Home cooks who joint a chicken or a duck need poultry shears that one hand can work while the other holds the bird. The shears must cut skin, joints and small bones, and keep a bone from sliding forward out of the cut. They must open again by themselves after each squeeze. They go into a drawer with other tools, so they must stay shut there, and the thumb of the working hand must be able to free them. After years of use or a resharpening, the owner must be able to take up play at the joint with ordinary hand tools.

They are washed by hand in hot water, often with fat left in the corners. Everything must suit food contact.

The maker is a cutlery firm with presses, machining, moulding, heat treatment, grinding, polishing and assembly. Its suppliers offer forgings, castings, turned and headed parts, wire forms, plastics, coatings and packaging.

| Need | Target or limit |
|---|---|
| Output | 60,000 a year |
| Works cost | €8 at most |
| Size, shut for storage | 280 × 60 × 15 mm at most |
| Mass | 300 g at most |
| Cutting length in one squeeze | 70 mm at least |
| Opening at the points, unaided | 60 mm at least |
| Cutting force from a 300 N squeeze | 600 N on a bone, 250 N at the points, at least |
| Strength | no lasting bend at 300 N |
| Effort to close empty | 3 to 20 N throughout |
| Stored | points stay crossed; freed with 15 N at most |
| Surroundings | wet, greasy, 5 to 75 °C |
| Drop to a kitchen floor | 0.9 m, still usable |

---

**Where the pivot goes**

A palm about 80 mm wide, held at the end of the handles, centres its force 40 mm from that end. I put the pivot 100.5 mm from the tips and about 150 mm from the tail, so the hand works at 110 mm. A 300 N squeeze then gives 300 × 110 / 100.5 = 328 N at the tips.

A bone needs more, so it must lie near the pivot and stay there. A notch in the lower edge is to hold it about 40 mm out, which has to be tried on greasy bones; the force there is 300 × 110 / 40 = 825 N. Even at the notch's far corner, 48 mm out, it is 687 N.

The hardest case for the joint is a cut at the throat. Fully open, the edges cross 22.5 mm from the pivot. The cut force there is 1,467 N, and with the hand's 300 N the pivot carries about 1,770 N.

**Choices weighed**

| Question | Chosen | Alternative | Why it loses |
|---|---|---|---|
| Lever lengths | 100.5 mm blades, 252 mm of steel | 130 mm blades in the same length | hand at 82 mm: only 189 N at the tips |
| Overall length | 252 mm | a tenth longer, near the limit | about 289 g, with 11 g left for scatter |
| Halves | blanked strip | forgings | more dies, trimming and machining, against €8 |
| Tangs | stepped into one plane | left flat, one over the other | 2 × 3.75 + 2 × 5 = 17.5 mm thick; limit 15 |
| Return spring | coil round the pivot | spring between the handles | fills the gap that spares the fingers, and catches fat |
| Storage latch | at the tail | hook 25 mm from the pivot | 1.6 mm of slack there is 6.4 mm at the tips; at the tail about 1 mm |
| Joint | bolt with locking nut | rivet | the owner cannot take up play |

**Two halves from one thickness of strip**

Both halves are 420 stainless, which hardens for the edge and resists washing. They start as 4 mm strip. Grinding takes 0.25 mm off the inner face at the pivot, leaving 3.75 mm. Just behind the pivot each half steps by 1.75 mm, so both tangs lie in one plane and the tails can meet to end the cut.

The handle's weakest place is the neck of the lower half, 30 mm behind the pivot and about 12.7 mm deep: 300 × 80 / (4 × 12.7² / 6) = 223 MPa. At the notch, the tip load gives about 200 MPa. Hardened 420 takes several times that.

**Edges that touch only where they cut**

Flat faces would part under load and let skin fold between them. Each inner face therefore bows 0.15 mm toward the other at the tip, and closing springs the blades apart. I estimate 2 to 5 N between the edges, still to be tested. The notch's far corner could catch the upper edge, so the lower face is 0.04 mm hollow there. One edge is convex and the other hollow, which keeps the angle between them more even and pushes less meat out. The bevels are 60°.

**A joint that can be set again**

The lower half turns on a 7.9 mm shank in an 8 mm hole. The bolt's M6 thread screws into the upper half until the play is gone, is eased back by its backlash, and is locked by a nut on top. The nut's force stays between bolt, nut and upper half, so it does not squeeze the sliding faces. A slot and a 10 mm hexagon suit household tools.

The throat load acts 3 mm from the first engaged thread: 1,770 × 3 / 10.7 mm³ = about 500 MPa. The bolt is therefore hardened too.

**A spring in 5.2 mm of height**

Facing grooves, each 2.6 mm deep, make a closed chamber and leave floors of 1.15 mm. Round wire stores less in this height: three turns of 1.2 mm wire, even at 1,420 MPa, give only 0.17 × 1,420 = 241 N mm. I estimate the edges' friction at 110 N mm oiled and 220 dry.

Flat 2.3 × 0.6 mm wire wound on edge has a stiffness of 200,000 × 0.57 / 305 = 374 N mm per radian. Still wound by 53° when open and by 97° when shut, it gives about 346 and 633 N mm. The stress when shut is about 1,420 MPa, more than I trust 301 with, so the wire is age-hardened 17-7 PH. In 301, wound by 25° and 69° to stay near 960 MPa, closing would start at only 1.4 N, and the brief asks for 3.

A hardened pin in the lower half runs in a groove of the upper and ends the opening at 44°.

**A latch the thumb can flick**

A stirrup pivots on the upper tail and swings behind the lower one. Its legs pinch the tail with about 25 N, and a pip clicks into one seat when latched and another when folded back. Freeing it takes about 25 × 2.8 / 17.5 = 4 N at the tab, before friction.

**Materials and processes**

| Pieces | Material | Process | What it asks of the shape |
|---|---|---|---|
| Halves | 420 stainless | blank, step, mill, drill, harden, grind | one thickness, rounded corners, grooves with round ends |
| Four scales | phenolic | compression moulding | flat back, 10° draft, end holes 0.2 mm longer for shrinkage |
| Rivet sleeves and pins | 304 stainless | cold heading | shallow heads, lead-in |
| Bolt | 420 stainless | heading, thread rolling, hardening | blank's diameters fall from head to tip |
| Nut | 304 stainless | forming, tapping | no undercut |
| Spring | 17-7 PH spring steel | wire forming, age-hardening | plain tangent legs |
| Stop pin | 420 stainless | cut, squared, hardened | rounded ends |
| Latch | 420 stainless | progressive die, hardening | 0.8 mm sheet, 1.2 mm inside bends |
| Latch pin | 304 stainless | heading, peening | soft, with a shoulder |

Phenolic stands the hot water. Separate scales also mean that a bad moulding does not scrap a finished half. The only piece bought ready-made is the bronze washer, 8.4 × 15 × 0.5 mm, under the bolt's head.

**Order of assembly**

1. Rivet the scales to each tang: sleeves from below, pins pressed in from above.
2. Spread the latch over the upper tail; fit and peen its pin.
3. Put the stop pin and spring into the lower half, and pack the grooves of both halves with waterproof food-grade grease.
4. Lay on the upper half 53° beyond full opening and wind it until the pin drops into its groove.
5. Fit washer and bolt from below, set the play, then tighten the nut with removable thread lock.

**Check against the brief**

| Target | Verdict |
|---|---|
| 60,000 a year | not shown: presses, moulds and headers suit it, but 120,000 halves a year are also milled, drilled and ground; machine and assembly times have to be worked out |
| €8 | not costed; strip halves, headed fasteners and one bought washer serve it, but material, process and assembly costs must be added up before release |
| 280 × 60 × 15 mm | met: about 254 × 52 × 14.5 mm, over latch tab and bolt |
| 300 g | about 263 g estimated; to be weighed |
| 70 mm cut | met: about 78 mm |
| 60 mm opening | travel gives about 74 mm between the edges; 5 N between the edges drags with 220 N mm only near the tips; open, they cross 22.5 mm out, where dry friction is about 220 × 22.5 / 100.5 = 49 N mm and the spring still has 346; opening unaided, oiled and dry, to be tested |
| 600 and 250 N | met: 687 N at the notch's worst corner, 328 N at the tips |
| No lasting bend | 223 MPa in the handles and 500 MPa in the bolt, both hardened, pass by calculation; the 1.15 mm floor round the upper thread, which takes the bolt's tilt, to be tested |
| 3 to 20 N to close | 20 N met by calculation, 3 N not assured: 346 / 110 = 3.1 N open and 633 / 110 = 5.8 N shut, to which the edges' friction adds 2 N at most; wire 0.05 mm narrower gives 3.1 × (2.25 / 2.3)³ = 2.9 N open before friction, so the tolerances of wire and winding must be settled first; to be measured |
| Points crossed, 15 N | crossed, 0.6° open, while the latch holds; **missed** if a knock frees it; thumb force to be tested, greasy and dry |
| Wet, 5 to 75 °C, food contact | materials chosen for it; to be tested |
| 0.9 m drop | to be tested; phenolic is brittle, and if a scale breaks it must get a tougher, fibre-filled grade |

**Weak spots, and what must change**

- The spring is stressed to about 1,420 MPa at every squeeze. Its 17-7 PH wire costs more than 301, and its life has to be tested.
- The spring chamber is closed but not sealed. The joint must be dried and given food-grade oil. Raw juice can still lodge there and taint later food, so the grooves are packed with waterproof food-grade grease, which leaves it no room; how long the grease lasts in hot washing has to be tested.
- The stop groove ends little more than 1 mm from the blade's outline. If the shears fly open, the spring gives 376 N mm over the stroke, and I estimate at least 2.6 kN on the groove's end, still to be tested.
- The tail has no lip for the latch; the pip and the spring's pull keep it in place. A knock in the drawer could bare the edges to a reaching hand, so the lower tail must get a lip that traps the latch until the handles are squeezed, yet lets it swing past when they are; that it does both without uncrossing the points has to be checked. The latch's finger tab bends out just where the lip would stand, so the two have to be shaped together.
- Fully open, the handles span about 120 mm at the hand's centre. Small hands will start nearer the pivot.

I have yet to put the lip into the model that follows, and I will not release it without the lip and the grease.

design.py (build123d, millimetres) builds the pieces and their assembly, and ends with product, the parts list, where each made piece names the folder of its shop programs. Its other words: bodies: what moves as one, the first standing still; joins: how the copies of a body hold; joints: a tree, each at 0 in the pose drawn; after: joints that move first; holds_by: the pair that keeps a setting, or hand, or load; stops: copies that meet at the end of a range; springs: their two ends; order: each copy with the way it comes from, and how far; show: about six seconds of the product at work; set: formed after fitting; yearly: how many are made in a year; spec: the ratings, loads, sizes and flows of such a product.

FILE: design.py
"""Poultry shears: two crossed steel halves with riveted scales, a hidden pivot spring and an end latch."""
from math import cos, degrees, pi, radians, tan

from build123d import *


# The halves are drawn shut: origin on the pivot, x toward the tips, z = 0 where the blades slide on each other.
LAY, OPENING = 14, 44
STEEL = 4
GRIND = 0.25  # ground off the inner face at the pivot
BLADE = STEEL - GRIND
TIP, NOTCH_END = 100.5, 48
# Each inner face bows toward the other blade, as (x, rise). Closing springs the blades apart by as much,
# so that the edges press with 2 to 5 N where they cross
BOW = 0.15
UPPER_BOW = [(20, 0), (55, 0.08), (TIP, BOW)]
LOWER_BOW = [(37, 0), (NOTCH_END, -0.04), (TIP, BOW)]  # hollow at the notch's far corner, which must pass under the upper edge
TAPER_FROM, TAPER = 20, 0.7  # the outer face falls toward the tip
EDGE_ANGLE = 60  # the steepest bevel that the grinder gives
TAIL_Y = 0.5  # the tails meet here and stop the cut
LUG_END, LUG_LEAD, LUG_TAPER = -151.5, 6, 4

# The step that brings both tangs into one plane: the way it runs, where it starts, its slope and its inner radius
STEP = STEEL / 2 - GRIND
LOWER_STEP, UPPER_STEP = (154, 27, 20, 6), (210, 21.5, 20, 6)


def on(a, b, x, r):
    """The corner of radius r at x on the straight from a to b."""
    return x, a[1] + (b[1] - a[1]) * (x - a[0]) / (b[0] - a[0]), r


# Outlines: corners as (x, y, radius), anticlockwise
LOWER_LUG = [(-145, 6.5, 2), (LUG_END, 5.5, 1.5), (LUG_END, TAIL_Y, 1), (-138, TAIL_Y, 1.5)]  # the latch drops in behind its end
LOWER_INSIDE = [(-137.5, 7, 4), (-87, 23.5, 147), (-30, 5, 20)]
LOWER_SPINE = [(-7, -10.5, 25), (28, -17.5, 200), (74, -18.3, 130), (TIP, -8.9, 1.2)]
LOWER_EDGE = [(TIP, -6.5, 1.2), (74, -4.5, 300), (NOTCH_END, 0.5, 3), (40.5, -4, 10), (-16, 18, 12)]  # with the bone notch
LOWER_OUTSIDE = [(-28, 17.5, 20), (-87, 35.5, 150), (-142, 17, 7)]
LOWER = LOWER_LUG + LOWER_INSIDE + LOWER_SPINE + LOWER_EDGE + LOWER_OUTSIDE

UPPER_TAIL = [(-135, TAIL_Y, 1.5), (-147, TAIL_Y, 1), (-147, -7.5, 1), (-139, -7.5, 4)]
UPPER_OUTSIDE = [(-133.5, -19, 35), (-128.5, -25, 2.5), (-117.5, -17, 18), (-86, -12, 250), (-47, -12, 18), (-38.5, -22, 2.5)]
UPPER_EDGE = [(-15.5, -12, 35), (6, -12, 60), (54, -17, 200), (85, -14.5, 70), (TIP, -8.5, 1)]
UPPER_SPINE = [(TIP, -6.4, 1), (-3.5, 12.5, 8)]
UPPER_INSIDE = [(-28, 0, 15), (-86, 2, 200), (-129.5, -8, 6)]
UPPER = UPPER_TAIL + UPPER_OUTSIDE + UPPER_EDGE + UPPER_SPINE + UPPER_INSIDE

# The lines along which the bevels are ground; they run out at the heel and past the tip
UPPER_BEVEL = [(9, -16.5, 0), on(*UPPER_EDGE[1:3], 12.5, 2), *UPPER_EDGE[2:4], on(*UPPER_EDGE[3:], TIP + 3, 0)]
LOWER_BEVEL = [on(*LOWER_EDGE[:2], TIP + 3, 0), *LOWER_EDGE[1:4], on(*LOWER_EDGE[3:], 16, 2), (14, 10, 0)]  # underneath

# Scales, flush with the tangs
SCALE, SCALE_DRAFT, SCALE_R = 5, 10, 1.8
HOLE_DRAFT = 1
MID = SCALE + STEEL / 2  # height of the sliding faces over the table
LOWER_SCALE = [on(LOWER_OUTSIDE[2], LOWER_LUG[0], -144.7, 4), (-142.5, 3, 3), on(LOWER_LUG[3], LOWER_INSIDE[0], -137.8, 0),
               *LOWER_INSIDE[:2], on(*LOWER_INSIDE[1:], -39.5, 0), (-32.5, 10.5, 9), on(*LOWER_OUTSIDE[:2], -32, 0), *LOWER_OUTSIDE[1:]]
UPPER_SCALE = [on(UPPER_TAIL[3], UPPER_OUTSIDE[0], -137.3, 0), *UPPER_OUTSIDE, on(UPPER_OUTSIDE[5], UPPER_EDGE[0], -35, 3),
               (-29, -12, 12), on(*UPPER_INSIDE[:2], -33, 8), UPPER_INSIDE[1], on(*UPPER_INSIDE[1:], -122, 100)]

# Two-part cutlery rivets; the sleeves fill their holes and so keep the scales in place
LOWER_RIVETS = [(-45, 16), (-90.5, 22), (-136, 13.5)]
UPPER_RIVETS = [(-41, -8), (-84.5, -6), (-127.5, -16)]
RIVET_HEAD_D, RIVET_SEAT_D = 5.5, 5.7
RIVET_HEAD_H, RIVET_HOLE = 1.2, 4
RIVET_SLOT = 4.2  # a scale's two end holes are this long, for its shrinkage
SLEEVE_D, SLEEVE_L, SLEEVE_BORE, SLEEVE_DEPTH = 3.95, 11.5, 2.5, 6.5
RIVET_PIN_D, RIVET_PIN_L = SLEEVE_BORE + 0.02, 8
# The pin's rolled knurl stands about 0.1 over this size and bites into the sleeve; it is drawn plain

# Pivot: the lower half turns on the bolt's shank. The bolt screws into the upper half until the play is gone, and is eased back
# by its thread's backlash; the nut, tightened on the upper half with 3 N m, draws it up again by as much and locks it there
PIVOT_D, PIVOT_PLAY, END_PLAY = 8, 0.1, 0.01
THREAD, PITCH = 6, 1  # M6
MOUTH_D = 7.2  # countersink of the upper half's thread, which leaves the bolt room to be screwed further in
NECK_D, SHANK_TOP = THREAD - 0.65 * PITCH, -1  # the rolled thread runs out between the shank and the upper half
WASHER_BORE, WASHER_D, WASHER_H = 8.4, 15, 0.5  # an M8 small washer's bore and rim
HEAD_D, HEAD_R, DRIVE_W, DRIVE_DEPTH = 15, 1.5, 1.2, 1.2  # slotted for a 1.2 x 8 screwdriver
NUT_AF, NUT_H, NUT_TOP_D, NUT_DOME, NUT_TURN = 10, 3.4, 8, 0.8, 5  # a thin M6 nut for a 10 mm spanner; it strips at 6 kN
FLANGE_D, FLANGE_H = 12.2, 1
SHANK_R, NUT_R = (PIVOT_D - PIVOT_PLAY) / 2, NUT_AF / 2 / cos(pi / 6)
HEAD_TOP, BOLT_TOP = -BLADE - WASHER_H - END_PLAY, BLADE + NUT_H + 0.3

WIRE_W, WIRE_T, WIRE_R = 2.3, 0.6, 0.2  # flat wire wound on edge, which stores most in this low room
COIL_R, COIL_PITCH, COIL_ANGLE, LEG = 7.6, 0.65, 2260, 8
COIL_H = COIL_PITCH * COIL_ANGLE / 360
PRELOAD = 53  # degrees that it is still wound when the shears are open, so that closing starts at 3 N
RING_R, GROOVE_W, GROOVE_DEPTH, GROOVE_R, SLOT_FROM = 7.5, 3, 2.6, 0.5, 2.6
LOWER_LEG = -20  # where the lower leg leaves the coil; the upper leaves across from it, so that their side forces largely cancel
UPPER_LEG = LOWER_LEG - COIL_ANGLE - OPENING

# Opening stop: a hardened pin meets the end of a groove that the lower half covers all through the stroke; 2.6 kN if the shears fly open
STOP_D, STOP_L, STOP_HOLE, STOP_DEPTH = 2.8, 4, 2.9, 2.8  # it stands lower than the spring's upper leg
STOP_R, STOP_AT, STOP_ARC, TRACK_DEPTH = 11.3, -13, OPENING + 1, 1.5
STOP_END = STOP_AT - OPENING + degrees((GROOVE_W - STOP_D) / 2 / STOP_R)

# Latch: a hardened stirrup whose legs spring onto the upper tail
LATCH_AT, LATCH_POSE = (-143.7, -4.2), 79
LATCH_RANGE, LATCH_FREE, LATCH_SHUT = [-76, 213], 146, 28
LATCH_T, LATCH_R, LATCH_REACH, LATCH_EYE, LATCH_W = 0.8, 1.2, 12.7, 4.6, 3
LATCH_TOE, LATCH_PINCH = 1, 3  # degrees that the legs toe in as they sit, and further when free: they press with 24 N
PIP_R, PIP_D, PIP_H, SEAT_D = 2.8, 0.8, 0.3, 1.5
SEATS = [Vector(LATCH_AT) + Vector(PIP_R, 0).rotate(Axis.Z, LATCH_POSE + turn) for turn in (LATCH_SHUT, LATCH_FREE)]
LATCH_MOUTH, LATCH_Z = STEEL + PIP_H, PIP_R * tan(radians(LATCH_TOE)) - PIP_H / 2
LATCH_GAP, LATCH_GRIP = LATCH_MOUTH + 2 * LATCH_REACH * tan(radians(LATCH_TOE)), LATCH_MOUTH + 2 * LATCH_T
TAB_ROOT, TAB_ANGLE, TAB_L, TAB_W, TAB_NECK = 0.2, 84, 5.8, 3.6, 2
PADDLE = [(0, -TAB_NECK / 2, 0), (1.2, -TAB_W / 2, 1), (TAB_L, -TAB_W / 2, 1), (TAB_L, TAB_W / 2, 1), (1.2, TAB_W / 2, 1), (0, TAB_NECK / 2, 0)]
LATCH_HEAD_D, LATCH_HEAD_H = 3.4, 1
# The pin's shoulder is peened fast to the lower leg, so that the legs stay free to spring
LATCH_PIN_D, LATCH_HOLE, LATCH_PLAY = 2, 2.2, 0.3
SPIGOT_D, SPIGOT_HOLE, PEEN_D, PEEN_H = 1.5, 1.6, 2.6, 0.6

# Headed pieces: half sections as (r, z, radius), from the head to the tip
RIVET_HEAD = [(0, 0, 0), (RIVET_HEAD_D / 2, 0, 0.3), (RIVET_HEAD_D / 2, RIVET_HEAD_H, 0.2)]
RIVET_PIN = [*RIVET_HEAD, (RIVET_PIN_D / 2, RIVET_HEAD_H, 0.2), (RIVET_PIN_D / 2, RIVET_PIN_L - 0.7, 0),
             (RIVET_PIN_D / 2 - 0.3, RIVET_PIN_L, 0), (0, RIVET_PIN_L, 0)]
RIVET_SLEEVE = [*RIVET_HEAD, (SLEEVE_D / 2, RIVET_HEAD_H, 0.2), (SLEEVE_D / 2, SLEEVE_L, 0.2), (SLEEVE_BORE / 2, SLEEVE_L, 0.2),
                (SLEEVE_BORE / 2, SLEEVE_L - SLEEVE_DEPTH, 0.2), (0, SLEEVE_L - SLEEVE_DEPTH, 0)]
BOLT = [(0, -MID, 0), (HEAD_D / 2, -MID, HEAD_R), (HEAD_D / 2, HEAD_TOP, 0.3), (SHANK_R, HEAD_TOP, 0.2), (SHANK_R, SHANK_TOP, 0.3),
        (NECK_D / 2, SHANK_TOP, 0.4), (NECK_D / 2, SHANK_TOP + 0.7 * PITCH, 0), (THREAD / 2, SHANK_TOP + PITCH, 0),
        (THREAD / 2, BOLT_TOP, 0.4), (0, BOLT_TOP, 0)]
NUT = [(0, 0, 0), (FLANGE_D / 2, 0, 0.3), (FLANGE_D / 2, FLANGE_H, 0.3), (NUT_R, FLANGE_H, 0), (NUT_R, NUT_H - NUT_DOME, 0.5),
       (NUT_TOP_D / 2, NUT_H, 2), (0, NUT_H, 0)]
STOP_PIN = [(0, 0, 0), (STOP_D / 2, 0, 0.3), (STOP_D / 2, STOP_L, 0.3), (0, STOP_L, 0)]
LATCH_PIN_HEAD = [(r, LATCH_PLAY + z, radius) for r, z, radius in (
    (0, LATCH_HEAD_H, 0), (LATCH_HEAD_D / 2, LATCH_HEAD_H, 0.9), (LATCH_HEAD_D / 2, 0, 0), (LATCH_PIN_D / 2, 0, 0))]
LATCH_PIN_STEP = [(LATCH_PIN_D / 2, LATCH_T - LATCH_GRIP, 0), (SPIGOT_D / 2, LATCH_T - LATCH_GRIP, 0)]
LATCH_PIN_PEEN = [(SPIGOT_D / 2, -LATCH_GRIP, 0), (PEEN_D / 2, -LATCH_GRIP, 0), (PEEN_D / 2, -LATCH_GRIP - PEEN_H, 0.5),
                  (0, -LATCH_GRIP - PEEN_H, 0)]

ON_FLOOR = (Align.CENTER, Align.CENTER, Align.MIN)


def rounded(corners, close=True):
    """Straights from corner to corner, each corner with its own radius."""
    with BuildLine(mode=Mode.PRIVATE) as line:
        FilletPolyline(*[(x, y) for x, y, _ in corners], radius=[r for _, _, r in (corners if close else corners[1:-1])], close=close)
    return line.wire()


def revolved(profile):
    """A round piece about z."""
    with BuildPart(mode=Mode.PRIVATE) as piece:
        with BuildSketch(Plane.XZ):
            make_face(rounded(profile).edges())
        revolve()
    return piece.part


def step_section(step, side):
    """The stepped strip seen from its edge: the blade off to one side, the tang about z = 0."""
    way, start, slope, radius = step
    middle = radius + STEEL / 2
    knee = start + middle * tan(radians(slope / 2))
    with BuildSketch(Plane.XZ.rotated((0, 0, way)), mode=Mode.PRIVATE) as section:
        with BuildLine():
            FilletPolyline((-130, side * STEP), (knee, side * STEP), (knee + STEP / tan(radians(slope)), 0), (180, 0), radius=middle)
            offset(amount=STEEL / 2)
        make_face()
    return section.sketch


def leg_slot(angle, side):
    """Both ends of the slot for a leg that leaves the coil at angle; the leg presses on its outer wall."""
    return [Vector(COIL_R + WIRE_W / 2 - GROOVE_W / 2, -side * y).rotate(Axis.Z, angle) for y in (SLOT_FROM, LEG)]


def groove(plan, depth=GROOVE_DEPTH):
    """What a groove takes out of an inner face; its floor has round corners."""
    with BuildPart(mode=Mode.PRIVATE) as room:
        extrude(plan, depth, both=True)
        levels = edges().group_by(Axis.Z)
        fillet(levels[0] + levels[-1], GROOVE_R)
    return room.part


def plain_half(corners, step, bow, bevel, rivets, leg, side):
    """What both halves share. side is 1 if the blade lies above z = 0, and -1 if below."""
    way, start = step[:2]
    with BuildPart() as half:
        extrude(Face(rounded(corners)), STEEL, both=True)
        extrude(step_section(step, side), 150, both=True, mode=Mode.INTERSECT)
        # Ground inner face with its bow, up to the step
        with BuildPart(mode=Mode.SUBTRACT):
            with BuildSketch(Plane.XZ):
                Polygon(*[(x, -side * rise) for x, rise in [(-60, 1), (-60, 0), *bow, (TIP + 1, 1)]], align=None)
            extrude(amount=60, both=True)
            with Locations(Rot(Z=way) * Pos(X=start)):
                Box(160, 200, STEEL, align=(Align.MAX, Align.CENTER, Align.CENTER), mode=Mode.INTERSECT)
        # Taper of the outer face
        with Locations(Pos(TAPER_FROM, 0, side * BLADE) * Rot(Y=side * TAPER) * Pos(Z=side)):
            Box(200, 60, 2, mode=Mode.SUBTRACT)
        # Bevel of the edge
        path, lean = rounded(bevel, close=False), 1 / tan(radians(EDGE_ANGLE))
        with BuildSketch(Plane(path @ 0, x_dir=Vector(0, 0, 1).cross(path % 0), z_dir=side * (path % 0))):
            with Locations((0, -BOW)):
                Polygon((-lean / 2, -0.5), (STEEL * lean, STEEL), (-lean / 2, STEEL), align=None)
        sweep(path=path, mode=Mode.SUBTRACT)
        # Spring groove and the slot for one leg
        with BuildSketch(mode=Mode.PRIVATE) as ring:
            Circle(RING_R + GROOVE_W / 2)
            Circle(RING_R - GROOVE_W / 2, mode=Mode.SUBTRACT)
        with BuildSketch(mode=Mode.PRIVATE) as slot:
            root, tip = leg_slot(leg, side)
            SlotCenterPoint((root + tip) / 2, tip, GROOVE_W)
        for plan in (ring, slot):
            add(groove(plan.sketch), mode=Mode.SUBTRACT)
        with Locations(*rivets):
            Hole(RIVET_HOLE / 2)
    return half.part


def make_lower_half():
    with BuildPart() as half:
        add(plain_half(LOWER, LOWER_STEP, LOWER_BOW, LOWER_BEVEL, LOWER_RIVETS, LOWER_LEG, -1))
        Hole(PIVOT_D / 2)
        with PolarLocations(STOP_R, 1, STOP_AT):
            Hole(STOP_HOLE / 2, STOP_DEPTH)
        # The lug thins toward its end, to lead into the latch
        for side in (1, -1):
            with Locations(Pos(LUG_END + LUG_LEAD, 0, side * STEEL / 2) * Rot(Y=-side * LUG_TAPER) * Pos(Z=side)):
                Box(20, 30, 2, mode=Mode.SUBTRACT)
    return half.part


def make_upper_half():
    with BuildPart() as half:
        add(plain_half(UPPER, UPPER_STEP, UPPER_BOW, UPPER_BEVEL, UPPER_RIVETS, UPPER_LEG, 1))
        with Locations(Rot(X=180)):
            CounterSinkHole(THREAD / 2, MOUTH_D / 2, counter_sink_angle=90)
        # Groove for the stop pin
        with BuildSketch(mode=Mode.PRIVATE) as track:
            with BuildLine(mode=Mode.PRIVATE):
                arc = CenterArc((0, 0), STOP_R, STOP_END, STOP_ARC)
            SlotArc(arc, GROOVE_W)
        add(groove(track.sketch, TRACK_DEPTH), mode=Mode.SUBTRACT)
        with Locations(LATCH_AT):
            Hole(LATCH_HOLE / 2)
        # Seats for the latch's pip
        with Locations(*[seat - (0, 0, STEEL / 2) for seat in SEATS]):
            Cone(SEAT_D / 2, 0, SEAT_D / 2, align=ON_FLOOR, mode=Mode.SUBTRACT)
    return half.part


def core_pins(rivets):
    """The rivet holes of a top scale, which widen toward the tang: a round one between two short slots."""
    deep = SCALE - RIVET_HEAD_H
    with BuildPart(mode=Mode.PRIVATE) as pins:
        with BuildSketch(Plane.XY.offset(deep)):
            with Locations(rivets[1]):
                Circle(RIVET_HOLE / 2)
            with Locations(*rivets[::2]):
                SlotOverall(RIVET_SLOT, RIVET_HOLE)
        extrude(amount=-deep, taper=-HOLE_DRAFT)
    return pins.part


def top_scale(corners, rivets):
    """A scale with its flat face on z = 0."""
    with BuildPart() as grip:
        with BuildSketch():
            make_face(rounded(corners).edges())
        extrude(amount=SCALE)
        draft(faces().sort_by(Axis.Z)[1:-1], Plane.XY, SCALE_DRAFT)
        fillet(faces().sort_by(Axis.Z)[-1].edges(), SCALE_R)
        with Locations(*[(x, y, SCALE) for x, y in rivets]):
            Hole(RIVET_SEAT_D / 2, RIVET_HEAD_H)
        add(core_pins(rivets), mode=Mode.SUBTRACT)
    return grip.part


def make_lower_top_scale():
    return top_scale(LOWER_SCALE, LOWER_RIVETS)


def make_lower_bottom_scale():
    return mirror(make_lower_top_scale(), Plane.XY)


def make_upper_top_scale():
    return top_scale(UPPER_SCALE, UPPER_RIVETS)


def make_upper_bottom_scale():
    return mirror(make_upper_top_scale(), Plane.XY)


def make_rivet_pin():
    return revolved(RIVET_PIN)


def make_rivet_sleeve():
    return revolved(RIVET_SLEEVE)


def make_pivot_bolt():
    with BuildPart() as bolt:
        add(revolved(BOLT))
        with Locations((0, 0, -MID)):
            Box(2 * HEAD_D, DRIVE_W, DRIVE_DEPTH, align=ON_FLOOR, mode=Mode.SUBTRACT)
    return bolt.part


def make_pivot_nut():
    with BuildPart() as nut:
        add(revolved(NUT))
        with BuildSketch(Plane.XY.offset(FLANGE_H)):
            Circle(FLANGE_D)
            RegularPolygon(NUT_R, 6, mode=Mode.SUBTRACT)
        extrude(amount=NUT_H, mode=Mode.SUBTRACT)
        Hole(THREAD / 2)
    return nut.part


def make_thrust_washer():
    with BuildPart() as washer:
        Cylinder(WASHER_D / 2, WASHER_H, align=ON_FLOOR)
        Hole(WASHER_BORE / 2)
    return washer.part


def make_stop_pin():
    return revolved(STOP_PIN)


def make_spring():
    """A left-hand coil, so that closing winds it tighter, with two tangent legs."""
    with BuildPart() as spring:
        with BuildLine():
            Helix(COIL_PITCH, COIL_H, COIL_R, center=(0, 0, -COIL_H / 2), lefthand=True)
        with BuildSketch(Plane.XZ):
            with Locations((COIL_R, -COIL_H / 2)):
                RectangleRounded(WIRE_W, WIRE_T, WIRE_R)
        sweep(is_frenet=True)
        extrude(faces().filter_by(GeomType.PLANE), LEG)
    return spring.part

def make_latch():
    """A stirrup about its pin: legs along x, the web at their end, the finger tab bent out from the web's side."""
    knee, back = LATCH_REACH - LATCH_R, LATCH_REACH + LATCH_T
    with BuildPart() as latch:
        with BuildSketch(Plane.XZ):
            with BuildLine():
                corner = (LATCH_REACH + LATCH_T / 2, (LATCH_GAP + LATCH_T) / 2)
                end = on((0, (LATCH_MOUTH + LATCH_T) / 2), corner, -LATCH_EYE, 0)[:2]
                FilletPolyline(end, corner, (corner[0], -corner[1]), (end[0], -end[1]), radius=LATCH_R + LATCH_T / 2)
                offset(amount=LATCH_T / 2)
            make_face()
        extrude(amount=LATCH_EYE, both=True)
        with BuildSketch():
            Circle(LATCH_EYE / 2)
            Polygon((0, -LATCH_EYE / 2), (knee, -LATCH_W / 2), (back, -LATCH_W / 2),
                    (back, LATCH_W / 2), (knee, LATCH_W / 2), (0, LATCH_EYE / 2), align=None)
        extrude(amount=LATCH_GRIP, both=True, mode=Mode.INTERSECT)
        Cylinder(LATCH_HOLE / 2, LATCH_GRIP, align=ON_FLOOR, mode=Mode.SUBTRACT)
        Hole(SPIGOT_HOLE / 2)
        # Pip, embossed in the lower leg
        for depth, mode in ((0, Mode.ADD), (LATCH_T, Mode.SUBTRACT)):
            with Locations(Pos(Z=-LATCH_MOUTH / 2) * Rot(Y=LATCH_TOE) * Pos(PIP_R, 0, PIP_H - depth)):
                Cone(PIP_D / 2 + 2 * PIP_H, PIP_D / 2, 2 * PIP_H, align=(Align.CENTER, Align.CENTER, Align.MAX), mode=mode)
        # Finger tab: root, bend, paddle
        with BuildSketch(Plane((LATCH_REACH + LATCH_T / 2, LATCH_W / 2), x_dir=(1, 0, 0), z_dir=(0, 1, 0))):
            Rectangle(LATCH_T, TAB_NECK)
        extrude(amount=TAB_ROOT)
        centre = (back + LATCH_R, LATCH_W / 2 + TAB_ROOT)
        revolve(faces(Select.LAST).sort_by(Axis.Y)[-1], Axis(centre, (0, 0, -1)), TAB_ANGLE)
        with BuildSketch(Plane(Pos(centre) * Rot(Z=90 - TAB_ANGLE) * Pos(Y=LATCH_R) * Rot(X=-90))):
            make_face(rounded(PADDLE).edges())
        extrude(amount=LATCH_T)
    return latch.part


def make_latch_pin():
    return revolved(LATCH_PIN_HEAD + LATCH_PIN_STEP + LATCH_PIN_PEEN)


lower = Pos(Z=MID) * Rot(Z=LAY)
upper = lower * Rot(Z=OPENING)
latch_place = upper * Pos(*LATCH_AT, LATCH_Z) * Rot(Z=LATCH_POSE)
spring_place = lower * Rot(Z=LOWER_LEG)
leg_tips = [(spring_place * Rot(Z=turn) * Pos(COIL_R, -side * LEG, side * COIL_H / 2)).position for turn, side in ((0, -1), (-COIL_ANGLE, 1))]
rivet_places = [lower * Pos(p) for p in LOWER_RIVETS] + [upper * Pos(p) for p in UPPER_RIVETS]

if __name__ == "__main__":
    sleeve, pin = make_rivet_sleeve(), make_rivet_pin()
    assembly = Compound(children=[
        lower * make_lower_half(),  # Lower half-1
        upper * make_upper_half(),  # Upper half-1
        lower * Pos(Z=STEEL / 2) * make_lower_top_scale(),  # Lower top scale-1
        lower * Pos(Z=-STEEL / 2) * make_lower_bottom_scale(),  # Lower bottom scale-1
        upper * Pos(Z=STEEL / 2) * make_upper_top_scale(),  # Upper top scale-1
        upper * Pos(Z=-STEEL / 2) * make_upper_bottom_scale(),  # Upper bottom scale-1
        *[place * Pos(Z=-MID) * sleeve for place in rivet_places],  # Rivet sleeve
        *[place * Pos(Z=MID) * Rot(X=180) * pin for place in rivet_places],  # Rivet pin
        upper * make_pivot_bolt(),  # Pivot bolt-1
        Pos(Z=MID + BLADE) * Rot(Z=NUT_TURN) * make_pivot_nut(),  # Pivot nut, thread lock-1
        lower * Pos(Z=-BLADE - WASHER_H) * make_thrust_washer(),  # Thrust washer-1
        spring_place * make_spring(),  # Spring-1
        lower * Rot(Z=STOP_AT) * Pos(STOP_R, 0, -STOP_DEPTH) * make_stop_pin(),  # Stop pin-1
        latch_place * make_latch(),  # Latch-1
        latch_place * Pos(Z=LATCH_GRIP / 2) * make_latch_pin(),  # Latch pin-1
    ])

UP, DOWN = [0, 0, 1], [0, 0, -1]


def riveting(half, numbers):
    """One handle: sleeves up through the bottom scale, the tang and the top scale; pins pressed in from above."""
    return [{"put": [f"{half} half-1"]},
            {"put": [f"{half} bottom scale-1"], "from": DOWN, "travel": 15},
            {"put": [f"Rivet sleeve-{n}" for n in numbers], "from": DOWN, "travel": 20},
            {"put": [f"{half} top scale-1"], "from": UP, "travel": 15},
            {"put": [f"Rivet pin-{n}" for n in numbers], "from": UP, "travel": 15}]


product = {
    "name": "Poultry shears",
    "yearly": 60000,
    "pieces": {
        "Lower half": {"folder": "lower_half", "material": "stainless steel 420", "finish": "stainless steel"},
        "Upper half": {"folder": "upper_half", "material": "stainless steel 420", "finish": "stainless steel",
                       "threads": [{"male": False, "d": THREAD, "pitch": PITCH, "from": [0, 0, (MOUTH_D - THREAD) / 2], "to": [0, 0, BLADE]}]},
        "Lower top scale": {"folder": "lower_top_scale", "material": "bakelite", "finish": "black plastic"},
        "Lower bottom scale": {"folder": "lower_bottom_scale", "material": "bakelite", "finish": "black plastic"},
        "Upper top scale": {"folder": "upper_top_scale", "material": "bakelite", "finish": "black plastic"},
        "Upper bottom scale": {"folder": "upper_bottom_scale", "material": "bakelite", "finish": "black plastic"},
        "Rivet sleeve": {"folder": "rivet_sleeve", "material": "stainless steel 304", "finish": "stainless steel"},
        "Rivet pin": {"folder": "rivet_pin", "material": "stainless steel 304", "finish": "stainless steel"},
        "Pivot bolt": {"folder": "pivot_bolt", "material": "stainless steel 420", "finish": "stainless steel",
                       "threads": [{"male": True, "d": THREAD, "pitch": PITCH, "from": [0, 0, SHANK_TOP + PITCH], "to": [0, 0, BOLT_TOP]}]},
        "Pivot nut, thread lock": {"folder": "pivot_nut", "material": "stainless steel 304", "finish": "stainless steel",
                                   "threads": [{"male": False, "d": THREAD, "pitch": PITCH, "from": [0, 0, 0], "to": [0, 0, NUT_H]}]},
        "Thrust washer": {"bought": f"bronze shim washer {WASHER_BORE} x {WASHER_D} x {WASHER_H}", "material": "phosphor bronze",
                          "finish": "bronze", "grams": 0.5},
        "Spring": {"folder": "spring", "material": "stainless spring steel 17-7 PH", "finish": "stainless steel"},
        "Stop pin": {"folder": "stop_pin", "material": "stainless steel 420", "finish": "stainless steel"},
        "Latch": {"folder": "latch", "material": "stainless steel 420", "finish": "stainless steel"},
        "Latch pin": {"folder": "latch_pin", "material": "stainless steel 304", "finish": "stainless steel", "set": True},
    },
    "bodies": {
        "lower": ["Lower half-1"],
        "upper": ["Upper half-1", "Upper top scale-1", "Upper bottom scale-1", "Pivot bolt-1", "Pivot nut, thread lock-1",
                  *[f"Rivet {part}-{n}" for part in ("sleeve", "pin") for n in (4, 5, 6)]],
        "latch": ["Latch-1", "Latch pin-1"],
    },
    # The nut also takes a drop of removable thread lock
    "joins": [*[[f"Rivet pin-{n}", f"Rivet sleeve-{n}", "press"] for n in range(1, 7)], ["Latch pin-1", "Latch-1", "stake"]],
    # With the handles shut, the latch goes only to LATCH_SHUT, past the lug's end, and there holds them against the spring
    "joints": [
        {"name": "squeeze", "type": "hinge", "on": "lower", "moves": "upper", "at": [0, 0, MID], "axis": DOWN, "range": [0, OPENING],
         "after": {"latch": LATCH_FREE}},
        {"name": "latch", "type": "hinge", "on": "upper", "moves": "latch", "at": latch_place.position, "axis": UP, "range": LATCH_RANGE,
         "holds_by": ["Latch-1", "Upper half-1"]},
    ],
    "stops": [{"joint": "squeeze", "at": 0, "between": ["Upper half-1", "Stop pin-1"]},
              {"joint": "squeeze", "at": OPENING, "between": ["Upper half-1", "Lower half-1"]},
              *[{"joint": "latch", "at": end, "between": ["Latch-1", "Upper half-1"]} for end in LATCH_RANGE]],
    "springs": [{"copy": "Spring-1", "from": ["lower", leg_tips[0]], "to": ["upper", leg_tips[1]]}],
    "order": [
        *riveting("Lower", (1, 2, 3)),
        {"put": ["Stop pin-1"], "from": UP, "travel": 10},
        {"put": ["Spring-1"], "from": UP, "travel": 15},
        # The grooves of both halves are then packed with waterproof food-grade grease
        {"group": "upper half", "steps": [
            *riveting("Upper", (4, 5, 6)),
            # A wedge spreads the legs by 0.8 each to go over the tail
            {"put": ["Latch-1"], "from": Vector(1, 0).rotate(Axis.Z, LAY + OPENING + LATCH_POSE), "travel": 15},
            {"put": ["Latch pin-1"], "from": UP, "travel": 12}]},
        # Laid on PRELOAD further open, it rides on the stop pin with the spring's leg in its slot, and is wound until the pin drops in
        {"put": ["@upper half"], "from": UP, "travel": 20},
        {"put": ["Thrust washer-1"], "from": DOWN, "travel": 10},
        {"put": ["Pivot bolt-1"], "from": DOWN, "travel": 20},
        {"put": ["Pivot nut, thread lock-1"], "from": UP, "travel": 10},
    ],
    "show": [{"move": {"latch": LATCH_FREE}, "seconds": 0.7}, {"move": {"squeeze": OPENING}, "seconds": 0.9},
             {"move": {"squeeze": 0}, "seconds": 0.6}, {"move": {"squeeze": OPENING}, "seconds": 0.9},
             {"move": {"latch": LATCH_SHUT}, "seconds": 1}, {"move": {"latch": LATCH_FREE}, "seconds": 0.8},
             {"move": {"squeeze": 0}, "seconds": 0.6}, {"move": {"latch": 0}, "seconds": 0.6}],
    "spec": {"size": [None, None, 15], "grams": 300, "use": "handheld, wet", "celsius": [5, 75], "drop_mm": 900,
             "loads": [{"joint": "squeeze", "newtons": 300}]},
}
